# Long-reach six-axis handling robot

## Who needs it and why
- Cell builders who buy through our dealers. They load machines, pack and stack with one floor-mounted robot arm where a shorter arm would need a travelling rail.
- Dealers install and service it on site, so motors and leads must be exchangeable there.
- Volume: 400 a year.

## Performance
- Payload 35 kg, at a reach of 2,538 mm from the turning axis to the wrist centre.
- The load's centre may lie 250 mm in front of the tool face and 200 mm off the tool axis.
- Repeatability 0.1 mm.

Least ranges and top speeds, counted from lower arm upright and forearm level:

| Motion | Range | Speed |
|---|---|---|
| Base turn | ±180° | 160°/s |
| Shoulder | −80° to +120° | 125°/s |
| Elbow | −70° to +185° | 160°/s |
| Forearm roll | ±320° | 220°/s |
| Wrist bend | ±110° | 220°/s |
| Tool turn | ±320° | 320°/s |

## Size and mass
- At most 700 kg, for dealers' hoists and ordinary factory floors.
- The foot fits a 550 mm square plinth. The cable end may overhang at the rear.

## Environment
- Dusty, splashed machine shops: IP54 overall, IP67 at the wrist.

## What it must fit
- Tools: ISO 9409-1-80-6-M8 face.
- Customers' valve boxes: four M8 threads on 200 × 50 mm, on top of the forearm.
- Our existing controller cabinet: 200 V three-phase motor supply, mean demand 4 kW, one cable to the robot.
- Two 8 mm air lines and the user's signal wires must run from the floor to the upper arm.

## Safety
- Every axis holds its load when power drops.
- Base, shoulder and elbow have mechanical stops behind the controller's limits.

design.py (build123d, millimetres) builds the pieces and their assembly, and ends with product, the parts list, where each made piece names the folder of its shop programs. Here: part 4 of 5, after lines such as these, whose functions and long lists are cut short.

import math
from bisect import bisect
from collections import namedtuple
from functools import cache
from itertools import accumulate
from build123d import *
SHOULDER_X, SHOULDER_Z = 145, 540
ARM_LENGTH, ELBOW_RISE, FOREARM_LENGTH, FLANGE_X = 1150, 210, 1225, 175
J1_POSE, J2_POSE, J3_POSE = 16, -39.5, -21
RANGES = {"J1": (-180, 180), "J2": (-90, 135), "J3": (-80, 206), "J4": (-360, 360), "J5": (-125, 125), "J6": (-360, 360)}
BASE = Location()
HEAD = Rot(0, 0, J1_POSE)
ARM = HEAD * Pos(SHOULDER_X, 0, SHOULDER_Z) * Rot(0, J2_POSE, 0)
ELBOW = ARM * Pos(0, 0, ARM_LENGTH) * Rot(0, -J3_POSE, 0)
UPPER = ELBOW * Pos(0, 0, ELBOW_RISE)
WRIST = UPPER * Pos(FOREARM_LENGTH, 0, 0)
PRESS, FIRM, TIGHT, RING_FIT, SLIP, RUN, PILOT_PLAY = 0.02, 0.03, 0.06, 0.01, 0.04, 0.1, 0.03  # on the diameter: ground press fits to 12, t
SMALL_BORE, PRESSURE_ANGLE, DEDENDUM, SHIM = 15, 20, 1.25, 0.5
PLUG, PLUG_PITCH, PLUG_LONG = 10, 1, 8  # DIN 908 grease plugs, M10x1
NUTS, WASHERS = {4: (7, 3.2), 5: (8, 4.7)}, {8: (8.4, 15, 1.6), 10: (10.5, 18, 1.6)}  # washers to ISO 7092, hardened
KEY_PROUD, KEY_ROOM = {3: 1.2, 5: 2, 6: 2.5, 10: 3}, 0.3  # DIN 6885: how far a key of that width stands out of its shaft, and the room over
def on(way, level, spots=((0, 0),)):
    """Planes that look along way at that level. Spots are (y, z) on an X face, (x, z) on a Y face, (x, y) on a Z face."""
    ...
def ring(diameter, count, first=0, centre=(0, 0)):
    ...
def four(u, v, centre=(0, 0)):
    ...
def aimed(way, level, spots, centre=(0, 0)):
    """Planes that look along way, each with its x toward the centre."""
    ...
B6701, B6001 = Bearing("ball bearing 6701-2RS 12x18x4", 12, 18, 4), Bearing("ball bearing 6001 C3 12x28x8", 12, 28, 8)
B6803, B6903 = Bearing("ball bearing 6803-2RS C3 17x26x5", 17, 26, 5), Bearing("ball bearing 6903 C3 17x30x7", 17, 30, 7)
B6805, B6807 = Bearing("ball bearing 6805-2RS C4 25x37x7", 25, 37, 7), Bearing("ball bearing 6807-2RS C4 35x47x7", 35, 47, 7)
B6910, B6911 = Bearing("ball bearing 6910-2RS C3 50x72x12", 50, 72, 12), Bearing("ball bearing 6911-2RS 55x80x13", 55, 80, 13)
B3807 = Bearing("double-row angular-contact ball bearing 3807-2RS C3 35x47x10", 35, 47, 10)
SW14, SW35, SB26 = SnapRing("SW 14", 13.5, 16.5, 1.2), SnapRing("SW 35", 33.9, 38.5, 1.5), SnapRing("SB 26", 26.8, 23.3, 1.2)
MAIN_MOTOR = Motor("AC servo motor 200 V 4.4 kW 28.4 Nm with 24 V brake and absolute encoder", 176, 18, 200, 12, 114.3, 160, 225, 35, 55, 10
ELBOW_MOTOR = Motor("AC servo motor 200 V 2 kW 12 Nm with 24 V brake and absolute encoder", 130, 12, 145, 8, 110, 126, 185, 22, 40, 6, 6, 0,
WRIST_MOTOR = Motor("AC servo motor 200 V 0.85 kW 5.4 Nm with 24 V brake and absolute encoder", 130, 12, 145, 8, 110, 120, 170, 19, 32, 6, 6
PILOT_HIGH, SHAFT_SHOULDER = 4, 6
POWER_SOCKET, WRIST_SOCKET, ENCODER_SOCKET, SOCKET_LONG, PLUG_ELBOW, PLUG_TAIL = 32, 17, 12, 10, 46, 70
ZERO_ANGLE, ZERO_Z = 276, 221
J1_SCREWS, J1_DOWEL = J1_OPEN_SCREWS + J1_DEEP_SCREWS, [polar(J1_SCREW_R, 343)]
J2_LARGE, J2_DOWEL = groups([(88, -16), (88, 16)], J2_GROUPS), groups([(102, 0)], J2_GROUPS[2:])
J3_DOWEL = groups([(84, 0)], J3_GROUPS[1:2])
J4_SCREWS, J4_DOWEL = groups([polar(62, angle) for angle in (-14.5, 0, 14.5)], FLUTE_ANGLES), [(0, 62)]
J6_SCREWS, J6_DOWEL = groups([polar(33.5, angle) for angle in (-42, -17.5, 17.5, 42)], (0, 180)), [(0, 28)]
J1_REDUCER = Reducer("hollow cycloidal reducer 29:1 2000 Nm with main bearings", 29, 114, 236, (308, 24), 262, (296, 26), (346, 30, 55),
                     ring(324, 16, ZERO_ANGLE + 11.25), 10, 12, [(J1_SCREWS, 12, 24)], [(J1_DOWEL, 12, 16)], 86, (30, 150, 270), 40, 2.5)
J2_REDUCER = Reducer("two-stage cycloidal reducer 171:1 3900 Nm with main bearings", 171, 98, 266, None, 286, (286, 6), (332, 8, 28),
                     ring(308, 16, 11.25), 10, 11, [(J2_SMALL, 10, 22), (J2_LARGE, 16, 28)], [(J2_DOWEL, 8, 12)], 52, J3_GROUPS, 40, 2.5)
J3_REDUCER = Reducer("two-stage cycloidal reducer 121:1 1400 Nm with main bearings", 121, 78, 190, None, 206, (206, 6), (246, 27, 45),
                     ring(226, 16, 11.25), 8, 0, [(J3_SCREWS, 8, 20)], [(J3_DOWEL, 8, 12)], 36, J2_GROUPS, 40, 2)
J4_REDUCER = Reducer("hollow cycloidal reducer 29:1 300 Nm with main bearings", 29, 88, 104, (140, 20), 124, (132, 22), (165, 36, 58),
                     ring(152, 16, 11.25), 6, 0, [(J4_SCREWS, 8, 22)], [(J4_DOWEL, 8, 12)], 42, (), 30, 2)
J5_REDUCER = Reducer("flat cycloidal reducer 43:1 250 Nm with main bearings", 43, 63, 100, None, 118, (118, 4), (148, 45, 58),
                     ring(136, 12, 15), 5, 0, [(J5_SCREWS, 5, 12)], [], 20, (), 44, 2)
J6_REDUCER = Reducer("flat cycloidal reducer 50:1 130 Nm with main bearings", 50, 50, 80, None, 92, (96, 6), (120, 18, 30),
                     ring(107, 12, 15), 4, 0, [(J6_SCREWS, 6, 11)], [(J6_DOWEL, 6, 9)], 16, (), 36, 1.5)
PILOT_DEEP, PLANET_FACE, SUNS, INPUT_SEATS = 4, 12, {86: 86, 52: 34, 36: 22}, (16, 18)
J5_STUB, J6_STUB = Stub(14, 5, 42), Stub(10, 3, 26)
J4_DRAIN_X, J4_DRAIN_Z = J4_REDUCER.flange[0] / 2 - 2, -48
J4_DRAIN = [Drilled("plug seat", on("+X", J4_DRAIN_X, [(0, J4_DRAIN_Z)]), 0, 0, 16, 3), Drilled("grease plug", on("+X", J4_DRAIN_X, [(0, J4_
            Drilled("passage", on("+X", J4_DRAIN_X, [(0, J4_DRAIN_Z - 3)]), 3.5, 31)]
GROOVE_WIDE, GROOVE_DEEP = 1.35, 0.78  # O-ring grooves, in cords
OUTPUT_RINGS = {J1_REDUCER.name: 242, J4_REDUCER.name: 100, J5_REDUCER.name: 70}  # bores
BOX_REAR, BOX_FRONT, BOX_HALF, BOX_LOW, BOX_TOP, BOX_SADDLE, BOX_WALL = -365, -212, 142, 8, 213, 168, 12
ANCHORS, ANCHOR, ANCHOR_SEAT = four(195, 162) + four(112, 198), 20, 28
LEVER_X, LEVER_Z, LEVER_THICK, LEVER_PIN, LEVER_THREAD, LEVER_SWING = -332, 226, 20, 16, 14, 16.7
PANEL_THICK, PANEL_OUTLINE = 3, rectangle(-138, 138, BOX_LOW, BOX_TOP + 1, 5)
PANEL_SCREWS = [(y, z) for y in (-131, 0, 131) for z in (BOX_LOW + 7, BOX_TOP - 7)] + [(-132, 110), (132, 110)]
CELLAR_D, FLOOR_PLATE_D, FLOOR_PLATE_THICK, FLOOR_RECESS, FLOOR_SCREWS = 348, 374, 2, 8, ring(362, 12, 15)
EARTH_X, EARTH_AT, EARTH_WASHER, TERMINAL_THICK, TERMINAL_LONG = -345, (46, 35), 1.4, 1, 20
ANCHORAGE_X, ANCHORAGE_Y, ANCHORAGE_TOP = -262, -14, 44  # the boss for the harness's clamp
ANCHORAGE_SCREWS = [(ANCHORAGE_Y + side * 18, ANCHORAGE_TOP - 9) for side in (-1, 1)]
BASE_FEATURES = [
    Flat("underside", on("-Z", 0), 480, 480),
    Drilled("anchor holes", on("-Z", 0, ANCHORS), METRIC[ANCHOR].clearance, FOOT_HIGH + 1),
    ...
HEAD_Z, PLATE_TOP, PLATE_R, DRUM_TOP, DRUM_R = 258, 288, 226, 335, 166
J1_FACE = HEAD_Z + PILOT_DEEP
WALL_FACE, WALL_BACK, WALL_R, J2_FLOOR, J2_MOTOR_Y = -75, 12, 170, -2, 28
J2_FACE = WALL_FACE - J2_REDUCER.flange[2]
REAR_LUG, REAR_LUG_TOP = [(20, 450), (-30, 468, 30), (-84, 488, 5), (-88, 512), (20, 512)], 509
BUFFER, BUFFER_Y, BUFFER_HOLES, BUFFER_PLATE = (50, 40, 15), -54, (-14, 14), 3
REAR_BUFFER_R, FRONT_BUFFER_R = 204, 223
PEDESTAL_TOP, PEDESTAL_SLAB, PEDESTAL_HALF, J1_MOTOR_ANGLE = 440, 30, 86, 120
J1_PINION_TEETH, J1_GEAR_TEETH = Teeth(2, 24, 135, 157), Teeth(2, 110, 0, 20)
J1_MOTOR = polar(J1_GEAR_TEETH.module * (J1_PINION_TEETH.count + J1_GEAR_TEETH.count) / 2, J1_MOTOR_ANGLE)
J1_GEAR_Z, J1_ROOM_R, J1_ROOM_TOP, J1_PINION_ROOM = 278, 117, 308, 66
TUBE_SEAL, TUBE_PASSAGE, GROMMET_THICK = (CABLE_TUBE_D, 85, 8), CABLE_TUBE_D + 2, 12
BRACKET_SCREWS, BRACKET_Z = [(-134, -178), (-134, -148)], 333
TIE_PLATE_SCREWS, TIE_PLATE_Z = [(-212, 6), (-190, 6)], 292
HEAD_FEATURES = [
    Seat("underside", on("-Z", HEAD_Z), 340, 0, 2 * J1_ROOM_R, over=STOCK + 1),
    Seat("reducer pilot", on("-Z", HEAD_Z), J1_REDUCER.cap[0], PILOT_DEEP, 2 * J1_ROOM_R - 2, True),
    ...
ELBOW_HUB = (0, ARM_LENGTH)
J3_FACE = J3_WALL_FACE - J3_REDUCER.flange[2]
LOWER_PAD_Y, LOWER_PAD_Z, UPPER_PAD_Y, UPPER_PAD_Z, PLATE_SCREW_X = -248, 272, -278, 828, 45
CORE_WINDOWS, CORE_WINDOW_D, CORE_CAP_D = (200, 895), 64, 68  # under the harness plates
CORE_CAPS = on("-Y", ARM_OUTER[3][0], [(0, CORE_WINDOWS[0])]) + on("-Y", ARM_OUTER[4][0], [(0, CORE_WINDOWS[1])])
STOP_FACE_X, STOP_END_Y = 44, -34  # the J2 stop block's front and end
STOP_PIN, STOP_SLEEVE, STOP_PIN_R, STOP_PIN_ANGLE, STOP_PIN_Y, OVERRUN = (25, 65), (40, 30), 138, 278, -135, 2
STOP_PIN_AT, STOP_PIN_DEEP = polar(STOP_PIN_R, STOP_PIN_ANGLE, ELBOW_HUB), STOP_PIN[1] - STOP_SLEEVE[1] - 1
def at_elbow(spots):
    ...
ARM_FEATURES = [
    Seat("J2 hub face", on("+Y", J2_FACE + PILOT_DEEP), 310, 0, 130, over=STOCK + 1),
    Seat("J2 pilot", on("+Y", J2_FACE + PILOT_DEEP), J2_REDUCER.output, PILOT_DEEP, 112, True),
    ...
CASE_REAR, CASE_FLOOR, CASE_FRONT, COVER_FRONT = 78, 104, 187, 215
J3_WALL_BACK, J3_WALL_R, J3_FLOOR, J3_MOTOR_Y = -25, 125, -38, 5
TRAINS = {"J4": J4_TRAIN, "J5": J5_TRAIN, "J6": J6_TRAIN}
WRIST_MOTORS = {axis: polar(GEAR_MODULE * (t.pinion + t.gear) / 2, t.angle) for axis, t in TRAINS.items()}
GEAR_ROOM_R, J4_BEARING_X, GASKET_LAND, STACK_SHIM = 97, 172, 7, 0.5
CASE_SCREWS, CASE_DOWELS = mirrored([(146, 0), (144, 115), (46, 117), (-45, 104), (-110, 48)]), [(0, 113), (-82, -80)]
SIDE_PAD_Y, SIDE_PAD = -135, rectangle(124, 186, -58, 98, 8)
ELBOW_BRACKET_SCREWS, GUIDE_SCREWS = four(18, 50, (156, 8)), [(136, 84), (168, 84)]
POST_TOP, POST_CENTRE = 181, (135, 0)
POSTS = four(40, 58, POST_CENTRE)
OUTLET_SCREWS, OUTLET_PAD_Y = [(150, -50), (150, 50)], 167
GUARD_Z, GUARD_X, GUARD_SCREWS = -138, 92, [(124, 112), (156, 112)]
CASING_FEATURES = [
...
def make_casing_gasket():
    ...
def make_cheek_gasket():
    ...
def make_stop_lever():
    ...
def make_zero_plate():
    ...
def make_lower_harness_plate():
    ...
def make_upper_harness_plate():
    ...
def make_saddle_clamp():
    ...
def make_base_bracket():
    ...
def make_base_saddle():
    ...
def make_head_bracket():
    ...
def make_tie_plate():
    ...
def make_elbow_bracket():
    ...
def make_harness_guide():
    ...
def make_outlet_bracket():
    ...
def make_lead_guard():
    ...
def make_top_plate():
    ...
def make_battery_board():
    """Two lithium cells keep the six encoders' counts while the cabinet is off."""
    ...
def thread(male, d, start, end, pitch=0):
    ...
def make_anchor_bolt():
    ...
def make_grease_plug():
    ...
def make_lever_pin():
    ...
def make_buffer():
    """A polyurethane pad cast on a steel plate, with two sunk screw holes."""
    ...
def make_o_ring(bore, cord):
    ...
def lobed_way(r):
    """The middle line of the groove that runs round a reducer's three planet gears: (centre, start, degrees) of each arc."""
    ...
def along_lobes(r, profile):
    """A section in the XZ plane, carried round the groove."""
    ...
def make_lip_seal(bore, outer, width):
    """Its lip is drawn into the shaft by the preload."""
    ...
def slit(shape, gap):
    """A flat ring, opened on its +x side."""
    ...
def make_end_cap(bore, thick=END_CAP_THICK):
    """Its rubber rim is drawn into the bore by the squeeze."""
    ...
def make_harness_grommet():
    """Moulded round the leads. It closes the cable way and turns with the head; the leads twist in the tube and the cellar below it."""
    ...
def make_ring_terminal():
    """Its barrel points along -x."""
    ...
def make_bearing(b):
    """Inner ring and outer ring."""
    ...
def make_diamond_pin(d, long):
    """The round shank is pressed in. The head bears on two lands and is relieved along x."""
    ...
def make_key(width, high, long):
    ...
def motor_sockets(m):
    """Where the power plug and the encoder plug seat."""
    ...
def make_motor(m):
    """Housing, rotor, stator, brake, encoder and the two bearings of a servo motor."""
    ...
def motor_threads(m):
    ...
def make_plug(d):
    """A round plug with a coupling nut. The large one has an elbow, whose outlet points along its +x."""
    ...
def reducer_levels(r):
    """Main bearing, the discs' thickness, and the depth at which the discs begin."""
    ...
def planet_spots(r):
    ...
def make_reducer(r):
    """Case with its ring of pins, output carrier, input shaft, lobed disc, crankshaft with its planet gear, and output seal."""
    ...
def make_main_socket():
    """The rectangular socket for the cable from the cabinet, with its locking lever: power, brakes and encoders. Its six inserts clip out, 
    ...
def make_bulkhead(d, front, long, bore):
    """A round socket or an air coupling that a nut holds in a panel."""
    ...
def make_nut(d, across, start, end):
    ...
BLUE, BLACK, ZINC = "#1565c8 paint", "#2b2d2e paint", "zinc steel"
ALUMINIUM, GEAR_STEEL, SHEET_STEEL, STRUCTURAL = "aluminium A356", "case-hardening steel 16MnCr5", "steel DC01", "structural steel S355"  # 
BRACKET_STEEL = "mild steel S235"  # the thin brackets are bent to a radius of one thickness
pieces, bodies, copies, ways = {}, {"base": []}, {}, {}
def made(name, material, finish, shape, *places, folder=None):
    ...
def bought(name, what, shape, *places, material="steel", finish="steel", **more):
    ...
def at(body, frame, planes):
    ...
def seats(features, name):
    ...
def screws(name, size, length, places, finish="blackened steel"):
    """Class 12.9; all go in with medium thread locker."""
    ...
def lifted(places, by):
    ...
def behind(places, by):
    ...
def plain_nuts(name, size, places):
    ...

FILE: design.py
def washers(name, size, places, finish=BLUE):
    """Under class 12.9 heads on aluminium."""
    bore, outer, thick = WASHERS[size]
    return bought(name, f"hardened washer ISO 7092 {bore}x{outer}x{thick}", collar(bore, outer, 0, thick), *places, finish=finish)


def shims(name, bore, outer, *places, slot=0):
    """On a keyed stub the ring is slotted to pass the key."""
    shape = slit(collar(bore + RUN, outer, 0, SHIM), slot + 2 * KEY_ROOM) if slot else collar(bore + RUN, outer, 0, SHIM)
    return bought(name, f"{'slotted ' * bool(slot)}shim ring {bore}x{outer}, one of a set from 0.2 to 0.8", shape, *places)


def snap_rings(name, r, *places):
    return bought(name, f"snap ring {r.name}", slit(collar(*sorted((r.groove, r.rim)), 0, r.thick), r.groove / 6), *places, material="spring steel", finish="blackened steel", flexible=True)


def dowels(name, d, long, *places):
    return bought(name, f"ISO2338 {d}x{long}", rod(d, 0, long), *places)


def diamond_pins(name, d, long, *places):
    return bought(name, f"hardened and ground diamond dowel pin {d}x{long}, shank p6, head e8", make_diamond_pin(d, long), *places)


def rubber(name, what, shape, *places, finish="black rubber"):
    return bought(name, what, shape, *places, material="rubber NBR", finish=finish)


def gasket(name, shape, place):
    return made(name, "rubber NBR", "black rubber", shape, place)


def o_ring(name, bore, cord, *places):
    return rubber(name, f"ORING {bore:g}x{cord:g}", make_o_ring(bore, cord), *places)


def ring_of(name, b, outer, *places):
    return bought(name, b.name, make_bearing(b)[outer], *places)


def phase(gear_count, pinion_count, angle):
    """The turn of a pinion that stands at that angle from a tooth of its gear."""
    return angle + 180 + 180 / pinion_count + angle * gear_count / pinion_count


J1_AT, J4_AT, J6_AT = Pos(0, 0, J1_FACE), UPPER * ALONG_X * Pos(0, 0, J4_FACE), WRIST * ALONG_X * Pos(0, 0, J6_FACE)
J2_CASE, J2_OUT = HEAD * Pos(SHOULDER_X, J2_FACE, SHOULDER_Z) * AGAINST_Y, ARM * Pos(0, J2_FACE, 0) * AGAINST_Y
J3_CASE, J3_OUT = ELBOW * Pos(0, J3_FACE, 0) * AGAINST_Y, ARM * Pos(0, J3_FACE, ARM_LENGTH) * AGAINST_Y
J5_AT = WRIST * Pos(0, J5_FACE, 0) * AGAINST_Y
J6_INPUT_TURN = -180 / SPUR_TEETH.count  # its mitre wheel follows the second spur gear's half tooth
# Each reducer: the body and the place of its case, its carrier and its input
Fitted = namedtuple("Fitted", "unit case carrier input")
REDUCERS = {"J1": Fitted(J1_REDUCER, ("base", J1_AT), ("head", HEAD * J1_AT), ("J1 input", HEAD * J1_AT)),
            "J2": Fitted(J2_REDUCER, ("head", J2_CASE), ("lower arm", J2_OUT), ("J2 rotor", J2_CASE)),
            "J3": Fitted(J3_REDUCER, ("casing", J3_CASE), ("lower arm", J3_OUT), ("J3 rotor", J3_CASE)),
            "J4": Fitted(J4_REDUCER, ("casing", J4_AT), ("forearm", J4_AT), ("J4 shaft", J4_AT)),
            "J5": Fitted(J5_REDUCER, ("forearm", J5_AT), ("wrist", J5_AT), ("J5 input", J5_AT)),
            "J6": Fitted(J6_REDUCER, ("wrist", J6_AT), ("flange", J6_AT), ("J6 input", J6_AT * Rot(0, 0, J6_INPUT_TURN)))}
SHAFT_LINE = UPPER * ALONG_X
# Each motor: its kind, the body that carries it, its flange's place, the turn of its housing and that of its rotor
Mounted = namedtuple("Mounted", "unit body place housing rotor")
MOTORS = {"J1": Mounted(MAIN_MOTOR, "head", HEAD * Pos(*J1_MOTOR, PEDESTAL_TOP) * Rot(180, 0, 0), 180, -phase(J1_GEAR_TEETH.count, J1_PINION_TEETH.count, J1_MOTOR_ANGLE)),
          "J2": Mounted(MAIN_MOTOR, "head", HEAD * Pos(SHOULDER_X, J2_MOTOR_Y, SHOULDER_Z) * AGAINST_Y, 270, 0),
          "J3": Mounted(ELBOW_MOTOR, "casing", ELBOW * Pos(0, J3_MOTOR_Y, 0) * AGAINST_Y, 180, 0),
          **{axis: Mounted(WRIST_MOTOR, "casing", SHAFT_LINE * Pos(*WRIST_MOTORS[axis], CASE_REAR), 90 * (axis == "J6"), phase(t.gear, t.pinion, t.angle)) for axis, t in TRAINS.items()}}
MAIN, WRISTS = ("J1", "J2"), ("J4", "J5", "J6")
MOTOR_SHARES = {"housing": 0.24, "rotor": 0.2, "stator": 0.37, "brake": 0.14, "encoder": 0.02, "front bearing": 0.016, "rear bearing": 0.014}


def housing_at(axis):
    return MOTORS[axis].place * Rot(0, 0, MOTORS[axis].housing)


def rotor_at(axis, lift=0):
    return f"{axis} rotor", MOTORS[axis].place * Rot(0, 0, MOTORS[axis].rotor) * Pos(0, 0, lift)


def motor_part(name, axes):
    m, part = MOTORS[axes[0]].unit, name.partition(" motor ")[2]
    places = [rotor_at(axis) if part == "rotor" else (MOTORS[axis].body, housing_at(axis)) for axis in axes]
    look = {"housing": ("aluminium", "#1b1c1e paint"), "stator": ("steel", "copper"), "encoder": ("aluminium", "green plastic")}.get(part, ("steel", "steel"))
    return bought(name, m.name, make_motor(m)[part], *places, material=look[0], finish=look[1], grams=round(MOTOR_SHARES[part] * m.grams), threads=motor_threads(m).get(part, []))


def motor_screws(axes):
    return [(MOTORS[axis].body, housing_at(axis) * plane.location) for axis in axes for m in [MOTORS[axis].unit] for plane in on("-Z", -m.thick, ring(m.circle, 4, 45))]


def motor_rings(axes):
    return [(MOTORS[axis].body, MOTORS[axis].place * Pos(0, 0, 1 - 2 * GROOVE_DEEP)) for axis in axes]


PLUG_TURNS = {"J1": 0, "J2": 90, "J3": 125}


def plug_at(axis, encoder):
    return MOTORS[axis].body, housing_at(axis) * motor_sockets(MOTORS[axis].unit)[encoder] * Rot(0, 0, PLUG_TURNS.get(axis, 0))


def plugs(name, what, d, places):
    return bought(name, what, make_plug(d), *places, material="aluminium", finish="black plastic", threads=[thread(False, d, (0, 0, 0), (0, 0, SOCKET_LONG), 1)])


@cache
def reducer_shapes(axis):
    return make_reducer(REDUCERS[axis].unit)


def reducer_part(name):
    axis, part = name.split(" reducer ")
    r, case, carrier, driven = REDUCERS[axis]
    bearing, thick, front = reducer_levels(r)
    moved = lambda place, *shift: (place[0], place[1] * Pos(*shift))
    rows = (-front, -front - 2 * thick - 1 - bearing.width)
    shape = {**reducer_shapes(axis), "inner race": make_bearing(bearing)[0], "outer race": make_bearing(bearing)[1]}[part]
    places = {"case": [case], "carrier": [carrier], "input": [driven], "seal": [moved(case, 0, 0, -r.nose[1] - 6)], "disc": [moved(carrier, 0, 0, 0.25 - front - k * (thick + 0.5)) for k in (1, 2)],
              "crankshaft": [moved(carrier, *spot, 0) for spot in planet_spots(r)[1]], "inner race": [moved(carrier, 0, 0, z) for z in rows], "outer race": [moved(case, 0, 0, z) for z in rows]}[part]
    threads = [thread(False, size, (*spot, 0), (*spot, -depth)) for spots, size, depth in r.taps for spot in spots] if part == "carrier" else []
    threads += [thread(False, 6, (*spot, J1_GEAR_Z - J1_FACE), (*spot, 4)) for spot in J1_GEAR_SCREWS] if (axis, part) == ("J1", "input") else []
    threads += [thread(False, PLUG, (J4_DRAIN_X, 0, J4_DRAIN_Z), (J4_DRAIN_X - PLUG_LONG - 2, 0, J4_DRAIN_Z), PLUG_PITCH)] if (axis, part) == ("J4", "case") else []
    soft = part == "seal"
    finish = "black rubber" if soft else BLUE if part == "case" or part == "carrier" and r.cap else "steel"
    return bought(name, r.name, shape, *places, material="rubber NBR" if soft else "steel", finish=finish, threads=threads, grams=round(shape.volume * (1.3 if soft else 7.85) / 1000))


def case_screws(axis):
    r, (body, place) = REDUCERS[axis][:2]
    return at(body, place, on("+Z", -r.flange[1] - r.sunk, r.bolts))


def case_ring(axis):
    r, (body, place) = REDUCERS[axis][:2]
    return o_ring(f"{axis} case O-ring", r.case, r.cord, (body, place * Pos(0, 0, (GROOVE_DEEP - 0.5) * r.cord - r.flange[2])))


def output_ring(axis):
    r, _, (body, place), _ = REDUCERS[axis]
    name, seat = f"{axis} output O-ring", (body, place * Pos(0, 0, (0.5 - GROOVE_DEEP) * r.cord))
    if r.name in OUTPUT_RINGS:
        return o_ring(name, OUTPUT_RINGS[r.name], r.cord, seat)
    bore = sum((start - centre).length * abs(sweep) for centre, start, sweep in lobed_way(r)) / 180 - r.cord
    return rubber(name, f"O-ring {bore:.0f}x{r.cord:g}, laid in a lobed groove", along_lobes(r, Plane.XZ * disc(r.cord)), seat)


def keys(axis):
    s = SHAFTS[axis]
    places = [(f"{axis} shaft", SHAFT_LINE * plane.location * Pos(0, 0, -KEYSEAT_DEEP)) for plane in shaft_features(axis)[0].at]
    return bought(f"{axis} shaft key", f"parallel key DIN 6885 {s.key}x{s.high}x{s.long}", make_key(s.key, s.high, s.long), *places)


def bulkheads(name, what, d, front, long, bore, places, finish):
    return bought(name, what, make_bulkhead(d, front, long, bore), *places, material="brass", finish=finish, threads=[thread(True, d, (0, 0, 0), (0, 0, -14), 1)])


def nuts(name, d, across, places):
    return bought(name, f"bulkhead nut M{d}x1", make_nut(d, across, 0, 5), *behind(places, PANEL_THICK), material="brass", finish="nickel", threads=[thread(False, d, (0, 0, 0), (0, 0, 5), 1)])


PANEL_X = BOX_REAR - PANEL_THICK
SOCKET_BACK = PANEL_X + 22
BOARD_PLACE = Pos(BOX_REAR + BOARD_STANDOFF, *BOARD_AT) * ALONG_X
LEVER_AT = Pos(LEVER_X, 0, LEVER_Z)
REAR_LINE = WRIST * Rot(0, 0, 180) * ALONG_X * Rot(0, 0, 180)  # from the wrist centre back along the forearm
CROSS = [(f"cross shaft {k + 1}", WRIST * Pos(x, 0, 0) * ALONG_Y * Rot(0, 0, k * phase(SPUR_TEETH.count, SPUR_TEETH.count, 0))) for k, (x, _) in enumerate(CROSS_SHAFTS)]
SLEEVES = [("wrist", WRIST * Pos(x, 0, 0) * ALONG_Y) for x, _ in CROSS_SHAFTS]
CROSS_ROWS = (SLEEVE_Y, SLEEVE_TOP - B6001.width)
CLAMPS = [ARM * Pos(0, y - PLATE_RISE - BRACKET_THICK, z) * AGAINST_Y for y, z in ((LOWER_PAD_Y, LOWER_CLAMP_Z), (UPPER_PAD_Y, UPPER_CLAMP_Z))]
AIR_PLACES = at("base", BASE, on("-X", PANEL_X, AIR_INLETS)) + at("casing", UPPER, on("+X", OUTLET_X, [(OUTLET_Y, z) for z in OUTLET_AIR_ZS]))
USER_PLACE, OUTLET_PLACE = at("base", BASE, on("-X", PANEL_X, [USER_SOCKET])), at("casing", UPPER, on("+X", OUTLET_X, [(OUTLET_Y, OUTLET_SOCKET_Z)]))
FIELDBUS_PLACE, SOCKET_SEATS = at("base", BASE, on("-X", PANEL_X, [FIELDBUS_PORT])), at("base", BASE, on("-X", PANEL_X, four(*MAIN_SOCKET_SCREWS, MAIN_SOCKET)))
SADDLE_SEATS = [("lower arm", place * Pos(side * SADDLE_SPAN / 2, 0, 0)) for place in CLAMPS for side in (-1, 1)]
HUB_SEATS = {size: at("lower arm", ARM, seats(ARM_FEATURES, name)) for size, name in ((10, "J2 screws"), (16, "J2 large screws"), (8, "J3 screw seats"))}
EARTH_SEAT = at("base", BASE, on("-X", EARTH_X, [EARTH_AT]))
WHEELS = {"J5": ("J5 input", WRIST * AGAINST_Y), "J6": ("J6 input", WRIST * ALONG_X * Pos(0, 0, CROSS_X) * Rot(0, 0, J6_INPUT_TURN))}
BUFFERS = [("head", HEAD * Pos(SHOULDER_X - REAR_BUFFER_R, BUFFER_Y, REAR_LUG_TOP)), ("lower arm", ARM * Pos(STOP_FACE_X, BUFFER_Y, FRONT_BUFFER_R) * Rot(0, 90, 0))]
STOP_PIN_PLACE = at("lower arm", ARM, on("+Y", STOP_PIN_Y, [STOP_PIN_AT]))
BASE_CLAMP = Pos(SHELF_CLAMP_X, ANCHORAGE_Y, SHELF_Z) * Rot(0, 0, 90)
SADDLE_SEATS += [("base", BASE_CLAMP * Pos(side * BASE_SADDLE_SPAN / 2, 0, 0)) for side in (-1, 1)]
COVER_SEATS, TUBE_SEATS = at("casing", UPPER, seats(CASE_COVER_FEATURES, "cover screws")), at("casing", SHAFT_LINE, on("+Z", TUBE_BACK, TUBE_SCREWS))
ROOT_SEATS = at("forearm", UPPER, on("+X", ROOT_END, J4_SCREWS))

# Six grease rooms, each with a port to fill and one to drain: J1, J2, J3, the casing's gears, the J4 reducer, and the wrist, which has one at each end of each branch
PORTS = {"Base": ("base", BASE, BASE_FEATURES), "Turning head": ("head", HEAD, HEAD_FEATURES), "Lower arm": ("lower arm", ARM, ARM_FEATURES), "Elbow casing": ("casing", UPPER, CASING_FEATURES),
         "Upper arm tube": ("casing", SHAFT_LINE, TUBE_FEATURES), "J4 reducer case": ("casing", J4_AT, J4_DRAIN),
         "Forearm": ("forearm", UPPER, FOREARM_FEATURES), "Wrist housing": ("wrist", WRIST, WRIST_FEATURES), "J5 cover": ("wrist", WRIST * AGAINST_Y, J5_COVER_FEATURES), "Gear cover": ("wrist", WRIST, GEAR_COVER_FEATURES)}
PLUG_PLACES = [(host, place) for host, (body, frame, features) in PORTS.items() for place in at(body, frame, seats(features, "grease plug"))]

if __name__ == "__main__":
    assembly = Compound(children=[
        *made("Base", "cast iron", BLUE, make_base(), ("base", BASE)),  # Base
        *bought("Anchor washer", f"ISO7089 M{ANCHOR}", collar(21, 37, 0, 3), *at("base", BASE, on("+Z", ANCHOR_SEAT, ANCHORS)), finish=ZINC),  # Anchor washer
        *bought("Anchor bolt", f"foundation screw M{ANCHOR}x70, class 12.9", make_anchor_bolt(), *at("base", BASE, on("+Z", ANCHOR_SEAT + 3, ANCHORS)), finish="blackened steel", grams=240),  # Anchor bolt
        *gasket("Floor gasket", make_floor_gasket(), ("base", BASE)),  # Floor gasket
        *made("Floor plate", SHEET_STEEL, ZINC, make_floor_plate(), ("base", BASE)),  # Floor plate
        *screws("Floor plate screw", 4, 10, at("base", BASE, on("-Z", FLOOR_PLATE_Z, FLOOR_SCREWS)), ZINC),  # Floor plate screw
        *bought("Earth washer", "toothed lock washer DIN 6798 A 6.4", collar(6.4, 11, 0, EARTH_WASHER), *EARTH_SEAT, finish=ZINC),  # Earth washer
        *bought("Earth terminal", "ring terminal M6 for 10 mm2", make_ring_terminal(), *lifted(EARTH_SEAT, EARTH_WASHER), material="copper", finish="nickel"),  # Earth terminal
        *screws("Earth screw", 6, 12, lifted(EARTH_SEAT, EARTH_WASHER + TERMINAL_THICK), ZINC),  # Earth screw
        *made("Base bracket", BRACKET_STEEL, ZINC, make_base_bracket(), ("base", BASE)),  # Base bracket
        *screws("Base bracket screw", 6, 12, at("base", BASE, on("-X", ANCHORAGE_X - BRACKET_THICK, ANCHORAGE_SCREWS)), ZINC),  # Base bracket screw
        *made("Base saddle", SHEET_STEEL, ZINC, make_base_saddle(), ("base", BASE_CLAMP)),  # Base saddle
        *gasket("Panel gasket", make_panel_gasket(), ("base", BASE)),  # Panel gasket
        *made("Connector panel", SHEET_STEEL, ZINC, make_connector_panel(), ("base", BASE)),  # Connector panel
        *screws("Panel screw", 5, 12, at("base", BASE, on("-X", PANEL_X, PANEL_SCREWS)), ZINC),  # Panel screw
        *bought("Main socket", "heavy-duty rectangular socket with flange seal, clip-in inserts with 6 poles 400 V 100 A, 3 poles 40 A, 9 poles 16 A, earth and 42 signal poles", make_main_socket(), *at("base", BASE, on("-X", PANEL_X, [MAIN_SOCKET])), material="aluminium", finish="grey paint", grams=420),  # Main socket
        *screws("Socket screw", 4, 12, lifted(SOCKET_SEATS, 4), ZINC),  # Socket screw
        *plain_nuts("Socket nut", 4, behind(SOCKET_SEATS, PANEL_THICK)),  # Socket nut
        *bulkheads("User socket", "round 24-pole signal socket with cap", USER_SOCKET_D, 40, 30, 0, USER_PLACE, "black plastic"),  # User socket
        *nuts("User socket nut", USER_SOCKET_D, 36, USER_PLACE),  # User socket nut
        *bulkheads("Air coupling", "bulkhead air coupling for 8 mm tube", AIR_D, 21, 20, 8, AIR_PLACES, "nickel"),  # Air coupling
        *nuts("Air coupling nut", AIR_D, 19, AIR_PLACES),  # Air coupling nut
        *bulkheads("Fieldbus port", "bulkhead fitting with blanking cap", AIR_D, 21, 20, 0, FIELDBUS_PLACE, "nickel"),  # Fieldbus port
        *nuts("Fieldbus port nut", AIR_D, 19, FIELDBUS_PLACE),  # Fieldbus port nut
        *bulkheads("Outlet socket", "round 24-pole signal socket", OUTLET_SOCKET_D, 26, 22, 0, OUTLET_PLACE, "black plastic"),  # Outlet socket
        *nuts("Outlet socket nut", OUTLET_SOCKET_D, 24, OUTLET_PLACE),  # Outlet socket nut
        *made("Battery board", "FR4", "green plastic", make_battery_board(), ("base", BOARD_PLACE)),  # Battery board
        *bought("Board spacer", f"hexagon spacer M3x{BOARD_STANDOFF}", make_nut(3, 5.5, 0, BOARD_STANDOFF), *at("base", BASE, on("+X", BOX_REAR, BOARD_SPOTS)), material="brass", finish="nickel", threads=[thread(False, 3, (0, 0, 0), (0, 0, BOARD_STANDOFF))]),  # Board spacer
        *screws("Spacer screw", 3, 8, at("base", BASE, on("-X", PANEL_X, BOARD_SPOTS)), ZINC),  # Spacer screw
        *screws("Board screw", 3, 6, at("base", BOARD_PLACE, on("+Z", BOARD[2], BOARD_SCREWS)), ZINC),  # Board screw
        *made("Stop lever", STRUCTURAL, ZINC, make_stop_lever(), ("stop lever", LEVER_AT)),  # Stop lever
        *bought("Lever pin", "low-head shoulder screw 16x20, M12x14", make_lever_pin(), ("base", LEVER_AT), finish=ZINC, threads=[thread(True, 12, (0, 0, 0), (0, 0, -LEVER_THREAD))]),  # Lever pin
        *made("Zero plate", "brass C260", "brass", make_zero_plate(), ("base", Rot(0, 0, ZERO_ANGLE) * Pos(J1_REDUCER.flange[0] / 2 - 2, 0, ZERO_Z) * ALONG_X)),  # Zero plate
        *made("Cable tube", STRUCTURAL, "steel", make_cable_tube(), ("base", BASE)),  # Cable tube
        *made("Tube liner", "acetal (POM)", "white plastic", make_tube_liner(), ("base", BASE)),  # Tube liner
        *reducer_part("J1 reducer case"),  # J1 reducer case
        *reducer_part("J1 reducer carrier"),  # J1 reducer carrier
        *reducer_part("J1 reducer input"),  # J1 reducer input
        *reducer_part("J1 reducer disc"),  # J1 reducer disc
        *reducer_part("J1 reducer crankshaft"),  # J1 reducer crankshaft
        *reducer_part("J1 reducer inner race"),  # J1 reducer inner race
        *reducer_part("J1 reducer outer race"),  # J1 reducer outer race
        *reducer_part("J1 reducer seal"),  # J1 reducer seal
        *screws("J1 case screw", 10, 35, case_screws("J1"), BLUE),  # J1 case screw
        *case_ring("J1"),  # J1 case O-ring
        *output_ring("J1"),  # J1 output O-ring
        *reducer_part("J2 reducer case"),  # J2 reducer case
        *reducer_part("J2 reducer carrier"),  # J2 reducer carrier
        *reducer_part("J2 reducer input"),  # J2 reducer input
        *reducer_part("J2 reducer disc"),  # J2 reducer disc
        *reducer_part("J2 reducer crankshaft"),  # J2 reducer crankshaft
        *reducer_part("J2 reducer inner race"),  # J2 reducer inner race
        *reducer_part("J2 reducer outer race"),  # J2 reducer outer race
        *reducer_part("J2 reducer seal"),  # J2 reducer seal
        *screws("J2 case screw", 10, 30, case_screws("J2")),  # J2 case screw
        *case_ring("J2"),  # J2 case O-ring
        *output_ring("J2"),  # J2 output O-ring
        *reducer_part("J3 reducer case"),  # J3 reducer case
        *reducer_part("J3 reducer carrier"),  # J3 reducer carrier
        *reducer_part("J3 reducer input"),  # J3 reducer input
        *reducer_part("J3 reducer disc"),  # J3 reducer disc
        *reducer_part("J3 reducer crankshaft"),  # J3 reducer crankshaft
        *reducer_part("J3 reducer inner race"),  # J3 reducer inner race
        *reducer_part("J3 reducer outer race"),  # J3 reducer outer race
        *reducer_part("J3 reducer seal"),  # J3 reducer seal
        *screws("J3 case screw", 8, 40, case_screws("J3"), BLUE),  # J3 case screw
        *case_ring("J3"),  # J3 case O-ring
        *output_ring("J3"),  # J3 output O-ring
        *reducer_part("J4 reducer case"),  # J4 reducer case
        *reducer_part("J4 reducer carrier"),  # J4 reducer carrier
        *reducer_part("J4 reducer input"),  # J4 reducer input
        *reducer_part("J4 reducer disc"),  # J4 reducer disc
        *reducer_part("J4 reducer inner race"),  # J4 reducer inner race
        *reducer_part("J4 reducer outer race"),  # J4 reducer outer race
        *reducer_part("J4 reducer seal"),  # J4 reducer seal
        *screws("J4 case screw", 6, 35, case_screws("J4")),  # J4 case screw
        *case_ring("J4"),  # J4 case O-ring
        *output_ring("J4"),  # J4 output O-ring
        *reducer_part("J5 reducer case"),  # J5 reducer case
        *reducer_part("J5 reducer carrier"),  # J5 reducer carrier
        *reducer_part("J5 reducer input"),  # J5 reducer input
        *reducer_part("J5 reducer disc"),  # J5 reducer disc
        *reducer_part("J5 reducer inner race"),  # J5 reducer inner race
        *reducer_part("J5 reducer outer race"),  # J5 reducer outer race
        *reducer_part("J5 reducer seal"),  # J5 reducer seal
        *screws("J5 case screw", 5, 25, case_screws("J5")),  # J5 case screw
        *case_ring("J5"),  # J5 case O-ring
        *output_ring("J5"),  # J5 output O-ring
        *reducer_part("J6 reducer case"),  # J6 reducer case
        *reducer_part("J6 reducer carrier"),  # J6 reducer carrier
        *reducer_part("J6 reducer input"),  # J6 reducer input
        *reducer_part("J6 reducer disc"),  # J6 reducer disc
        *reducer_part("J6 reducer inner race"),  # J6 reducer inner race
        *reducer_part("J6 reducer outer race"),  # J6 reducer outer race
        *reducer_part("J6 reducer seal"),  # J6 reducer seal
        *screws("J6 case screw", 4, 20, case_screws("J6"), BLUE),  # J6 case screw
        *case_ring("J6"),  # J6 case O-ring
        *made("J1 gear", GEAR_STEEL, "steel", make_j1_gear(), ("J1 input", HEAD * Pos(0, 0, J1_GEAR_Z))),  # J1 gear
        *screws("J1 gear screw", 6, 20, at("J1 input", HEAD * Pos(0, 0, J1_GEAR_Z), J1_GEAR_FEATURES[0].at)),  # J1 gear screw
        *made("Turning head", "ductile iron", BLUE, make_turning_head(), ("head", HEAD)),  # Turning head
        *rubber("Tube seal", "radial shaft seal 70x85x8", make_lip_seal(*TUBE_SEAL), ("head", Pos(0, 0, J1_ROOM_TOP))),  # Tube seal
        *rubber("Harness grommet", "grommet 74x12, moulded on the harness", make_harness_grommet(), ("head", Pos(0, 0, DRUM_TOP))),  # Harness grommet
        *screws("J1 output screw", 12, 90, at("head", HEAD, seats(HEAD_FEATURES, "J1 screw seats")), BLUE),  # J1 output screw
        *diamond_pins("J1 dowel", 12, 30, *at("head", HEAD, aimed("+Z", J1_FACE - 15, J1_DOWEL))),  # J1 dowel
        *bought("Stop buffer", "polyurethane stop pad 50x40x15 on a steel plate", make_buffer(), *BUFFERS, material="TPU", finish="black rubber", grams=70),  # Stop buffer
        *screws("Buffer screw", 6, 12, [(body, place * Pos(u, 0, BUFFER_PLATE)) for body, place in BUFFERS for u in BUFFER_HOLES]),  # Buffer screw
        *motor_part("Main motor housing", MAIN),  # Main motor housing
        *motor_part("Main motor rotor", MAIN),  # Main motor rotor
        *motor_part("Main motor stator", MAIN),  # Main motor stator
        *motor_part("Main motor brake", MAIN),  # Main motor brake
        *motor_part("Main motor encoder", MAIN),  # Main motor encoder
        *motor_part("Main motor front bearing", MAIN),  # Main motor front bearing
        *motor_part("Main motor rear bearing", MAIN),  # Main motor rear bearing
        *motor_part("Elbow motor housing", ("J3",)),  # Elbow motor housing
        *motor_part("Elbow motor rotor", ("J3",)),  # Elbow motor rotor
        *motor_part("Elbow motor stator", ("J3",)),  # Elbow motor stator
        *motor_part("Elbow motor brake", ("J3",)),  # Elbow motor brake
        *motor_part("Elbow motor encoder", ("J3",)),  # Elbow motor encoder
        *motor_part("Elbow motor front bearing", ("J3",)),  # Elbow motor front bearing
        *motor_part("Elbow motor rear bearing", ("J3",)),  # Elbow motor rear bearing
        *motor_part("Wrist motor housing", WRISTS),  # Wrist motor housing
        *motor_part("Wrist motor rotor", WRISTS),  # Wrist motor rotor
        *motor_part("Wrist motor stator", WRISTS),  # Wrist motor stator
        *motor_part("Wrist motor brake", WRISTS),  # Wrist motor brake
        *motor_part("Wrist motor encoder", WRISTS),  # Wrist motor encoder
        *motor_part("Wrist motor front bearing", WRISTS),  # Wrist motor front bearing
        *motor_part("Wrist motor rear bearing", WRISTS),  # Wrist motor rear bearing
        *screws("Main motor screw", MAIN_MOTOR.screw, 35, motor_screws(MAIN), ZINC),  # Main motor screw
        *screws("Upper motor screw", 8, 25, motor_screws(("J3", *WRISTS)), ZINC),  # Upper motor screw
        *o_ring("Main motor O-ring", MAIN_MOTOR.pilot, 2, *motor_rings(MAIN)),  # Main motor O-ring
        *o_ring("Upper motor O-ring", WRIST_MOTOR.pilot, 2, *motor_rings(("J3", *WRISTS))),  # Upper motor O-ring
        *plugs("Power plug", "angled motor and brake plug 250 V 80 A", POWER_SOCKET, [plug_at(axis, 0) for axis in (*MAIN, "J3")]),  # Power plug
        *plugs("Wrist power plug", "motor and brake plug 250 V 17 A", WRIST_SOCKET, [plug_at(axis, 0) for axis in WRISTS]),  # Wrist power plug
        *plugs("Encoder plug", "encoder plug, 6 poles", ENCODER_SOCKET, [plug_at(axis, 1) for axis in MOTORS]),  # Encoder plug
        *made("J1 pinion", GEAR_STEEL, "steel", make_j1_pinion(), rotor_at("J1", SHAFT_SHOULDER)),  # J1 pinion
        *screws("J1 pinion screw", 10, 120, [rotor_at("J1", SHAFT_SHOULDER + J1_PINION_SEAT)]),  # J1 pinion screw
        *ring_of("J1 pinion bearing inner", B6911, 0, rotor_at("J1", SHAFT_SHOULDER + J1_PINION_COLLAR)),  # J1 pinion bearing inner
        *ring_of("J1 pinion bearing outer", B6911, 1, ("head", rotor_at("J1", SHAFT_SHOULDER + J1_PINION_COLLAR)[1])),  # J1 pinion bearing outer
        *screws("J2 input screw", 10, 80, [("J2 rotor", J2_CASE * Pos(0, 0, -INPUT_SEATS[0]))]),  # J2 input screw
        *screws("J3 input screw", 6, 80, [("J3 rotor", J3_CASE * Pos(0, 0, -INPUT_SEATS[1]))]),  # J3 input screw
        *made("Head bracket", STRUCTURAL, BLACK, make_head_bracket(), ("head", HEAD)),  # Head bracket
        *screws("Head bracket screw", 8, 16, at("head", HEAD, on("+Z", BRACKET_Z + STRUT_THICK, BRACKET_SCREWS)), ZINC),  # Head bracket screw
        *made("Tie plate", STRUCTURAL, BLACK, make_tie_plate(), ("head", HEAD)),  # Tie plate
        *screws("Tie plate screw", 6, 12, at("head", HEAD, on("+Z", TIE_PLATE_Z + STRUT_THICK, TIE_PLATE_SCREWS)), ZINC),  # Tie plate screw
        *made("Lower arm", "ductile iron", BLUE, make_lower_arm(), ("lower arm", ARM)),  # Lower arm
        *rubber("Core cap", f"rubber-covered sealing cap {CORE_CAP_D}x{END_CAP_THICK}", make_end_cap(CORE_CAP_D), *at("lower arm", ARM, CORE_CAPS), finish=BLUE),  # Core cap
        *screws("J2 output screw", 10, 60, HUB_SEATS[10], BLUE),  # J2 output screw
        *screws("J2 large screw", 16, 65, HUB_SEATS[16], BLUE),  # J2 large screw
        *screws("J3 output screw", 8, 75, HUB_SEATS[8], BLUE),  # J3 output screw
        *diamond_pins("Dowel", 8, 20, *at("lower arm", ARM, aimed("+Y", J2_FACE - 11, J2_DOWEL) + aimed("+Y", J3_FACE - 11, at_elbow(J3_DOWEL), ELBOW_HUB)), *at("casing", UPPER, aimed("+X", CASE_FRONT - 11, CASE_DOWELS[1:], CASE_DOWELS[0]) + aimed("+X", COVER_FRONT - 11, TUBE_DOWEL)), *at("forearm", UPPER, aimed("+X", J4_FACE - 11, J4_DOWEL))),  # Dowel
        *dowels("Cover dowel", 8, 20, *at("casing", UPPER, on("+X", CASE_FRONT - 11, CASE_DOWELS[:1]))),  # Cover dowel
        *bought("Stop pin", "hardened dowel pin 25 m6 x 65", rod(STOP_PIN[0], 0, STOP_PIN[1]), *lifted(STOP_PIN_PLACE, -STOP_PIN_DEEP)),  # Stop pin
        *bought("Stop sleeve", "polyurethane sleeve 24.5x40x30", collar(STOP_PIN[0] - 0.5, STOP_SLEEVE[0], 0, STOP_SLEEVE[1]), *lifted(STOP_PIN_PLACE, 1), material="TPU", finish="black rubber"),  # Stop sleeve
        *made("Lower harness plate", BRACKET_STEEL, BLACK, make_lower_harness_plate(), ("lower arm", ARM)),  # Lower harness plate
        *made("Upper harness plate", BRACKET_STEEL, BLACK, make_upper_harness_plate(), ("lower arm", ARM)),  # Upper harness plate
        *screws("Harness plate screw", 6, 12, at("lower arm", ARM, [plane.offset(BRACKET_THICK) for plane in seats(ARM_FEATURES, "plate screws")]), ZINC),  # Harness plate screw
        *made("Saddle clamp", SHEET_STEEL, ZINC, make_saddle_clamp(), *[("lower arm", place) for place in CLAMPS]),  # Saddle clamp
        *screws("Saddle screw", 5, 12, lifted(SADDLE_SEATS, SADDLE_THICK), ZINC),  # Saddle screw
        *plain_nuts("Saddle nut", 5, behind(SADDLE_SEATS, BRACKET_THICK)),  # Saddle nut
        *made("Elbow casing", ALUMINIUM, BLUE, make_elbow_casing(), ("casing", UPPER)),  # Elbow casing
        *gasket("Casing gasket", make_casing_gasket(), ("casing", UPPER)),  # Casing gasket
        *made("Casing cover", ALUMINIUM, BLUE, make_casing_cover(), ("casing", UPPER)),  # Casing cover
        *washers("Casing cover washer", 10, COVER_SEATS),  # Casing cover washer
        *screws("Casing cover screw", 10, 40, lifted(COVER_SEATS, WASHERS[10][2]), BLUE),  # Casing cover screw
        *bought("Stack shim", "bearing shim 63x71.8, one of a set from 0.2 to 0.8", collar(63, 71.8, 0, STACK_SHIM), ("casing", SHAFT_LINE * Pos(0, 0, J4_BEARING_X + B6910.width))),  # Stack shim
        *o_ring("Tube O-ring", *TUBE_RING, ("casing", SHAFT_LINE * Pos(0, 0, TUBE_RING_X + TUBE_RING[1] / 2))),  # Tube O-ring
        *made("Upper arm tube", ALUMINIUM, BLUE, make_upper_arm_tube(), ("casing", SHAFT_LINE)),  # Upper arm tube
        *washers("Tube washer", 10, TUBE_SEATS),  # Tube washer
        *screws("Tube screw", 10, 40, lifted(TUBE_SEATS, WASHERS[10][2]), BLUE),  # Tube screw
        *rubber("J4 shaft seal", "radial shaft seal 38x50x7", make_lip_seal(*J4_SEAL), ("casing", SHAFT_LINE * Pos(0, 0, BULKHEAD[1]) * Rot(180, 0, 0))),  # J4 shaft seal
        *made("J4 pinion", GEAR_STEEL, "steel", make_pinion("J4"), rotor_at("J4", SHAFT_SHOULDER)),  # J4 pinion
        *made("J5 pinion", GEAR_STEEL, "steel", make_pinion("J5"), rotor_at("J5", SHAFT_SHOULDER)),  # J5 pinion
        *made("J6 pinion", GEAR_STEEL, "steel", make_pinion("J6"), rotor_at("J6", SHAFT_SHOULDER)),  # J6 pinion
        *screws("Pinion screw", 6, 20, [rotor_at(axis, SHAFT_SHOULDER + PINION_SEAT) for axis in WRISTS]),  # Pinion screw
        *made("J4 gear", GEAR_STEEL, "steel", make_gear("J4"), ("J4 shaft", SHAFT_LINE)),  # J4 gear
        *made("J5 gear", GEAR_STEEL, "steel", make_gear("J5"), ("J5 shaft", SHAFT_LINE)),  # J5 gear
        *made("J6 gear", GEAR_STEEL, "steel", make_gear("J6"), ("J6 shaft", SHAFT_LINE)),  # J6 gear
        *made("J4 shaft", "steel C45", "steel", make_shaft("J4"), ("J4 shaft", SHAFT_LINE)),  # J4 shaft
        *made("J5 shaft", "steel C45", "steel", make_shaft("J5"), ("J5 shaft", SHAFT_LINE)),  # J5 shaft
        *made("J6 shaft", "alloy steel 42CrMo4", "steel", make_shaft("J6"), ("J6 shaft", SHAFT_LINE)),  # J6 shaft
        *keys("J4"),  # J4 shaft key
        *keys("J5"),  # J5 shaft key
        *keys("J6"),  # J6 shaft key
        *ring_of("J6 steady bearing inner", B6701, 0, *[("J6 shaft", SHAFT_LINE * Pos(0, 0, x)) for x in STEADY_XS]),  # J6 steady bearing inner
        *ring_of("J6 steady bearing outer", B6701, 1, *[("J5 shaft", SHAFT_LINE * Pos(0, 0, x)) for x in STEADY_XS]),  # J6 steady bearing outer
        *ring_of("J6 gear bearing inner", B6805, 0, *[("J6 shaft", SHAFT_LINE * Pos(0, 0, x)) for x in (CASE_FLOOR - B6805.width, J6_BEARING_X)]),  # J6 gear bearing inner
        *ring_of("J6 gear bearing outer", B6805, 1, ("casing", SHAFT_LINE * Pos(0, 0, CASE_FLOOR - B6805.width)), ("J5 shaft", SHAFT_LINE * Pos(0, 0, J6_BEARING_X))),  # J6 gear bearing outer
        *ring_of("J5 gear bearing inner", B6807, 0, ("J5 shaft", SHAFT_LINE * Pos(0, 0, J5_BEARING_X))),  # J5 gear bearing inner
        *ring_of("J5 gear bearing outer", B6807, 1, ("J4 shaft", SHAFT_LINE * Pos(0, 0, J5_BEARING_X))),  # J5 gear bearing outer
        *ring_of("J4 gear bearing inner", B6910, 0, ("J4 shaft", SHAFT_LINE * Pos(0, 0, J4_BEARING_X))),  # J4 gear bearing inner
        *ring_of("J4 gear bearing outer", B6910, 1, ("casing", SHAFT_LINE * Pos(0, 0, J4_BEARING_X))),  # J4 gear bearing outer
        *ring_of("Steady bearing inner", B6805, 0, ("J5 shaft", J4_AT * Pos(0, 0, -B6805.width))),  # Steady bearing inner
        *ring_of("Steady bearing outer", B6805, 1, ("forearm", J4_AT * Pos(0, 0, -B6805.width))),  # Steady bearing outer
        *made("Elbow bracket", STRUCTURAL, BLACK, make_elbow_bracket(), ("casing", UPPER)),  # Elbow bracket
        *made("Harness guide", STRUCTURAL, BLACK, make_harness_guide(), ("casing", UPPER)),  # Harness guide
        *screws("Elbow bracket screw", 8, 16, at("casing", UPPER, on("-Y", SIDE_PAD_Y - STRUT_THICK, ELBOW_BRACKET_SCREWS + GUIDE_SCREWS)), ZINC),  # Elbow bracket screw
        *made("Outlet bracket", BRACKET_STEEL, BLACK, make_outlet_bracket(), ("casing", UPPER)),  # Outlet bracket
        *screws("Outlet bracket screw", 6, 12, at("casing", UPPER, on("+Y", OUTLET_PAD_Y + BRACKET_THICK, OUTLET_SCREWS)), ZINC),  # Outlet bracket screw
        *made("Lead guard", BRACKET_STEEL, BLACK, make_lead_guard(), ("casing", UPPER)),  # Lead guard
        *screws("Lead guard screw", 6, 12, at("casing", UPPER, on("-Z", GUARD_Z - BRACKET_THICK, GUARD_SCREWS)), ZINC),  # Lead guard screw
        *made("Top plate", "aluminium 5052-H32", "aluminium", make_top_plate(), ("casing", UPPER)),  # Top plate

        *screws("Top plate screw", 8, 25, at("casing", UPPER, on("+Z", POST_TOP + TOP_PLATE.thickness, POSTS)), ZINC),  # Top plate screw
        *made("Forearm", ALUMINIUM, BLUE, make_forearm(), ("forearm", UPPER)),  # Forearm
        *washers("J4 output washer", 8, ROOT_SEATS, "blackened steel"),  # J4 output washer
        *screws("J4 output screw", 8, 100, lifted(ROOT_SEATS, WASHERS[8][2])),  # J4 output screw
        *made("J5 mitre pinion", GEAR_STEEL, "steel", make_j5_mitre_pinion(), ("J5 shaft", REAR_LINE)),  # J5 mitre pinion
        *made("J5 mitre wheel", GEAR_STEEL, "steel", make_mitre_wheel("J5"), WHEELS["J5"]),  # J5 mitre wheel
        *made("J6 mitre pinion", GEAR_STEEL, "steel", make_j6_mitre_pinion(), ("J6 shaft", REAR_LINE)),  # J6 mitre pinion
        *made("First cross shaft", GEAR_STEEL, "steel", make_cross_shaft(), CROSS[0], folder="cross_shaft"),  # First cross shaft
        *made("Second cross shaft", GEAR_STEEL, "steel", make_cross_shaft(), CROSS[1], folder="cross_shaft"),  # Second cross shaft
        *made("J6 mitre wheel", GEAR_STEEL, "steel", make_mitre_wheel("J6"), WHEELS["J6"]),  # J6 mitre wheel
        *shims("J5 pinion shim", B3807.bore, 39, *[("J5 shaft", REAR_LINE * Pos(0, 0, z - SHIM)) for z in (PINION_BEARING_X, J5_RING_Z)]),  # J5 pinion shim
        *shims("J6 pinion shim", B6903.bore, 20, ("J6 shaft", REAR_LINE * Pos(0, 0, J6_FRONT_BEARING - SHIM))),  # J6 pinion shim
        *made("Tail sleeve", "steel C45", "steel", make_tail_sleeve(), ("J6 shaft", REAR_LINE)),  # Tail sleeve
        *shims("Tail shim", J6_RING_SEAT, SW14.rim, ("J6 shaft", REAR_LINE * Pos(0, 0, J6_RING_Z - SHIM))),  # Tail shim
        *shims("Cross shaft shim", B6001.bore, 16, *lifted(CROSS, SLEEVE_Y - SHIM)),  # Cross shaft shim
        *shims("J5 wheel shim", J5_STUB.d, 20, *lifted([WHEELS["J5"]], J5_STUB.shoulder - SHIM), slot=J5_STUB.key),  # J5 wheel shim
        *shims("J6 wheel shim", J6_STUB.d, 16, *lifted([WHEELS["J6"]], J6_STUB.shoulder - SHIM), slot=J6_STUB.key),  # J6 wheel shim
        *ring_of("J5 pinion bearing inner", B3807, 0, ("J5 shaft", REAR_LINE * Pos(0, 0, PINION_BEARING_X))),  # J5 pinion bearing inner
        *ring_of("J5 pinion bearing outer", B3807, 1, ("forearm", REAR_LINE * Pos(0, 0, PINION_BEARING_X))),  # J5 pinion bearing outer
        *snap_rings("J5 pinion ring", SW35, ("J5 shaft", REAR_LINE * Pos(0, 0, J5_RING_Z))),  # J5 pinion ring
        *screws("Keeper screw", KEEPER, 12, at("forearm", UPPER, KEEPER_SEATS)),  # Keeper screw
        *ring_of("J6 pinion bearing inner", B6903, 0, ("J6 shaft", REAR_LINE * Pos(0, 0, J6_FRONT_BEARING))),  # J6 pinion bearing inner
        *ring_of("J6 pinion bearing outer", B6903, 1, ("J5 shaft", REAR_LINE * Pos(0, 0, J6_FRONT_BEARING))),  # J6 pinion bearing outer
        *ring_of("J6 tail bearing inner", B6803, 0, ("J6 shaft", REAR_LINE * Pos(0, 0, J6_REAR_BEARING))),  # J6 tail bearing inner
        *ring_of("J6 tail bearing outer", B6803, 1, ("J5 shaft", REAR_LINE * Pos(0, 0, J6_REAR_BEARING))),  # J6 tail bearing outer
        *snap_rings("Tail bearing ring", SB26, ("J5 shaft", REAR_LINE * Pos(0, 0, J6_REAR_BEARING - SB26.thick))),  # Tail bearing ring
        *snap_rings("J6 pinion ring", SW14, ("J6 shaft", REAR_LINE * Pos(0, 0, J6_RING_Z))),  # J6 pinion ring
        *rubber("Pinion cap", f"rubber-covered sealing cap {J6_PINION_BORE}x4", make_end_cap(J6_PINION_BORE, 4), ("J6 shaft", REAR_LINE * Pos(0, 0, 14) * Rot(180, 0, 0))),  # Pinion cap
        *rubber("End cap", f"rubber-covered sealing cap {TIP_BORE}x{END_CAP_THICK}", make_end_cap(TIP_BORE), ("forearm", WRIST * ALONG_X * Pos(0, 0, TIP_FRONT)), finish=BLUE),  # End cap
        *rubber("Cheek seal", "slim shaft seal 38x48x4", make_lip_seal(*CHEEK_SEAL), ("forearm", WRIST * ALONG_Y * Pos(0, 0, CHEEK_BEARING_Y))),  # Cheek seal
        *ring_of("Cheek bearing inner", B6807, 0, ("wrist", WRIST * ALONG_Y * Pos(0, 0, CHEEK_BEARING_Y - B6807.width))),  # Cheek bearing inner
        *ring_of("Cheek bearing outer", B6807, 1, ("forearm", WRIST * ALONG_Y * Pos(0, 0, CHEEK_BEARING_Y - B6807.width))),  # Cheek bearing outer
        *made("Wrist housing", ALUMINIUM, BLUE, make_wrist_housing(), ("wrist", WRIST)),  # Wrist housing
        *made("J5 cover", "aluminium 6061-T6", BLUE, make_j5_cover(), ("wrist", WRIST * AGAINST_Y)),  # J5 cover
        *screws("J5 cover screw", 5, 20, at("wrist", WRIST * AGAINST_Y, seats(J5_COVER_FEATURES, "outer screws")), BLUE),  # J5 cover screw
        *diamond_pins("Wrist dowel", 6, 16, *at("wrist", WRIST, aimed("-Y", RING_Y[0] + 8, J5_COVER_DOWEL)), *at("flange", J6_AT, aimed("+Z", -8.5, J6_DOWEL))),  # Wrist dowel
        *screws("J5 output screw", 5, 16, at("wrist", WRIST * AGAINST_Y, seats(J5_COVER_FEATURES, "inner screws")), BLUE),  # J5 output screw
        *made("Bearing sleeve", "steel C45", "steel", make_bearing_sleeve(), *SLEEVES),  # Bearing sleeve
        *o_ring("Sleeve O-ring", SLEEVE_D, SLEEVE_CORD, *lifted(SLEEVES[:1], SLEEVE_RING_Y + SLEEVE_CORD / 2)),  # Sleeve O-ring
        *made("Bearing spacer", "steel C45", "steel", make_bearing_spacer(), *CROSS),  # Bearing spacer
        *screws("Sleeve screw", 4, 12, [spot for body, place in SLEEVES for spot in at(body, place, SLEEVE_FEATURES[0].at)]),  # Sleeve screw
        *ring_of("Cross bearing inner", B6001, 0, *[(body, place * Pos(0, 0, y)) for body, place in CROSS for y in CROSS_ROWS]),  # Cross bearing inner
        *ring_of("Cross bearing outer", B6001, 1, *[(body, place * Pos(0, 0, y)) for body, place in SLEEVES for y in CROSS_ROWS]),  # Cross bearing outer
        *made("Spur gear", GEAR_STEEL, "steel", make_spur_gear(), *[(body, place * Pos(0, 0, SLEEVE_TOP)) for body, place in CROSS]),  # Spur gear
        *bought("Spur gear washer", "large washer ISO 7093 5.3x15x1.2", collar(5.3, 15, 0, 1.2), *[(body, place * Pos(0, 0, SLEEVE_TOP + SPUR_TEETH.end)) for body, place in CROSS]),  # Spur gear washer
        *screws("Spur gear screw", 5, 12, [(body, place * Pos(0, 0, SLEEVE_TOP + SPUR_TEETH.end + 1.2)) for body, place in CROSS]),  # Spur gear screw
        *gasket("Cheek gasket", make_cheek_gasket(), ("wrist", WRIST)),  # Cheek gasket
        *made("Gear cover", ALUMINIUM, BLUE, make_gear_cover(), ("wrist", WRIST)),  # Gear cover
        *screws("Gear cover screw", 5, 16, at("wrist", WRIST, seats(GEAR_COVER_FEATURES, "cover screws")), BLUE),  # Gear cover screw
        *made("Seal ring", STRUCTURAL, BLUE, make_seal_ring(), ("wrist", WRIST * ALONG_X)),  # Seal ring
        *rubber("Flange seal", "slim shaft seal 100x108x5", make_lip_seal(*FLANGE_SEAL), ("wrist", WRIST * ALONG_X * Pos(0, 0, SEAL_RING_END - FLANGE_SEAL[2]))),  # Flange seal
        *made("Tool flange", "steel C45", "#b5a642 zinc steel", make_tool_flange(), ("flange", WRIST * ALONG_X)),  # Tool flange
        *screws("Tool flange screw", 6, 20, at("flange", WRIST * ALONG_X, seats(TOOL_FLANGE_FEATURES, "flange screws"))),  # Tool flange screw
        *bought("Grease plug", "screw plug DIN 908 M10x1 with captive sealing ring", make_grease_plug(), *[place for _, place in PLUG_PLACES], finish=BLUE, threads=[thread(True, PLUG, (0, 0, 0), (0, 0, -PLUG_LONG), PLUG_PITCH)]),  # Grease plug
    ])

    # ============================================================ joints and drives
    X, Y, Z = UPPER.x_axis.direction, UPPER.y_axis.direction, Vector(0, 0, 1)
    UP, AHEAD = UPPER.z_axis.direction, Vector(1, 0, 0)
    POSE = {"J1": J1_POSE, "J2": J2_POSE, "J3": J3_POSE}

    def hinge(name, parent, child, place, axis):
        reach = {"range": [limit - POSE.get(name, 0) for limit in RANGES[name]]} if name in RANGES else {}
        return {"name": name, "type": "hinge", "on": parent, "moves": child, "at": place.position, "axis": axis, **reach}

    def spinner(body, parent, place, axis):
        return hinge(body, parent, body, place, axis)

    def mesh(follows, drive, ratio, follower, driver, **more):
        return {"follows": follows, "drive": drive, "ratio": ratio, "between": [follower, driver], **more}

    def reduces(axis, way):
        return mesh(REDUCERS[axis].input[0], axis, way * REDUCERS[axis].unit.ratio, f"{axis} reducer input-1", f"{axis} reducer carrier-1", unit=True)

    joints = [hinge("J1", "base", "head", J1_AT, Z), hinge("J2", "head", "lower arm", J2_CASE, Y), hinge("J3", "lower arm", "casing", J3_CASE, -Y),
              hinge("J4", "casing", "forearm", J4_AT, X), hinge("J5", "forearm", "wrist", J5_AT, -Y), hinge("J6", "wrist", "flange", J6_AT, X),
              {**spinner("stop lever", "base", LEVER_AT, Z), "range": [-LEVER_SWING, LEVER_SWING]},
              spinner("J1 input", "head", J1_AT, Z), spinner("J1 rotor", "head", MOTORS["J1"].place, Z),
              spinner("J2 rotor", "head", MOTORS["J2"].place, Y), spinner("J3 rotor", "casing", MOTORS["J3"].place, -Y),
              *[spinner(f"{axis} rotor", "casing", MOTORS[axis].place, X) for axis in WRISTS],
              *[spinner(f"{axis} shaft", "casing", SHAFT_LINE * Pos(0, 0, TRAINS[axis].x), X) for axis in WRISTS],
              spinner("J5 input", "forearm", J5_AT, -Y), spinner("J6 input", "wrist", J6_AT, X),
              *[spinner(body, "wrist", place * Pos(0, 0, CHEEK_FLOOR), Y) for body, place in CROSS]]
    couples = [reduces("J1", -1), mesh("J1 rotor", "J1 input", -J1_GEAR_TEETH.count / J1_PINION_TEETH.count, "J1 pinion-1", "J1 gear-1"),
               reduces("J2", 1), reduces("J3", -1), reduces("J4", -1), reduces("J5", -1), reduces("J6", -1),
               mesh("J5 shaft", "J5 input", 1, "J5 mitre pinion-1", "J5 mitre wheel-1"),
               mesh("cross shaft 2", "J6 input", -1, "Second cross shaft-1", "J6 mitre wheel-1"),
               mesh("cross shaft 1", "cross shaft 2", -1, "Spur gear-1", "Spur gear-2"),
               mesh("J6 shaft", "cross shaft 1", 1, "J6 mitre pinion-1", "First cross shaft-1"),
               *[mesh(f"{axis} rotor", f"{axis} shaft", -t.gear / t.pinion, f"{axis} pinion-1", f"{axis} gear-1") for axis, t in TRAINS.items()]]
    # Each axis: its motor, rated and peak torque at the joint, and speed. A torque is the least of what the motor gives at 85% (75% in the wrist) and the reducer and gears bear;
    # the drive's current limit holds the peak. At full speed the motors turn 3,600 to 4,200 rpm
    DRIVES = {"J1": ("Main", 1, 2000, 5000, 180), "J2": ("Main", 2, 3900, 8500, 140), "J3": ("Elbow", 1, 1200, 3400, 178),
              "J4": ("Wrist", 1, 300, 750, 250), "J5": ("Wrist", 2, 250, 620, 250), "J6": ("Wrist", 3, 130, 240, 360)}
    DRAGGED = {"J5": {"with": "J4"}, "J6": {"with": "J5"}}  # J6's motor turns with J4 as well
    drives = [{"joint": axis, "by": [f"{kind} motor housing-{k}", f"{kind} motor rotor-{k}"], "rated": rated, "peak": peak, "speed": speed, "brake": True, **DRAGGED.get(axis, {})}
              for axis, (kind, k, rated, peak, speed) in DRIVES.items()]

    # ============================================================ joins
    def pressed(name, *into):
        return [[copy, host, "press"] for copy, host in zip(copies[name], into * len(copies[name]))]
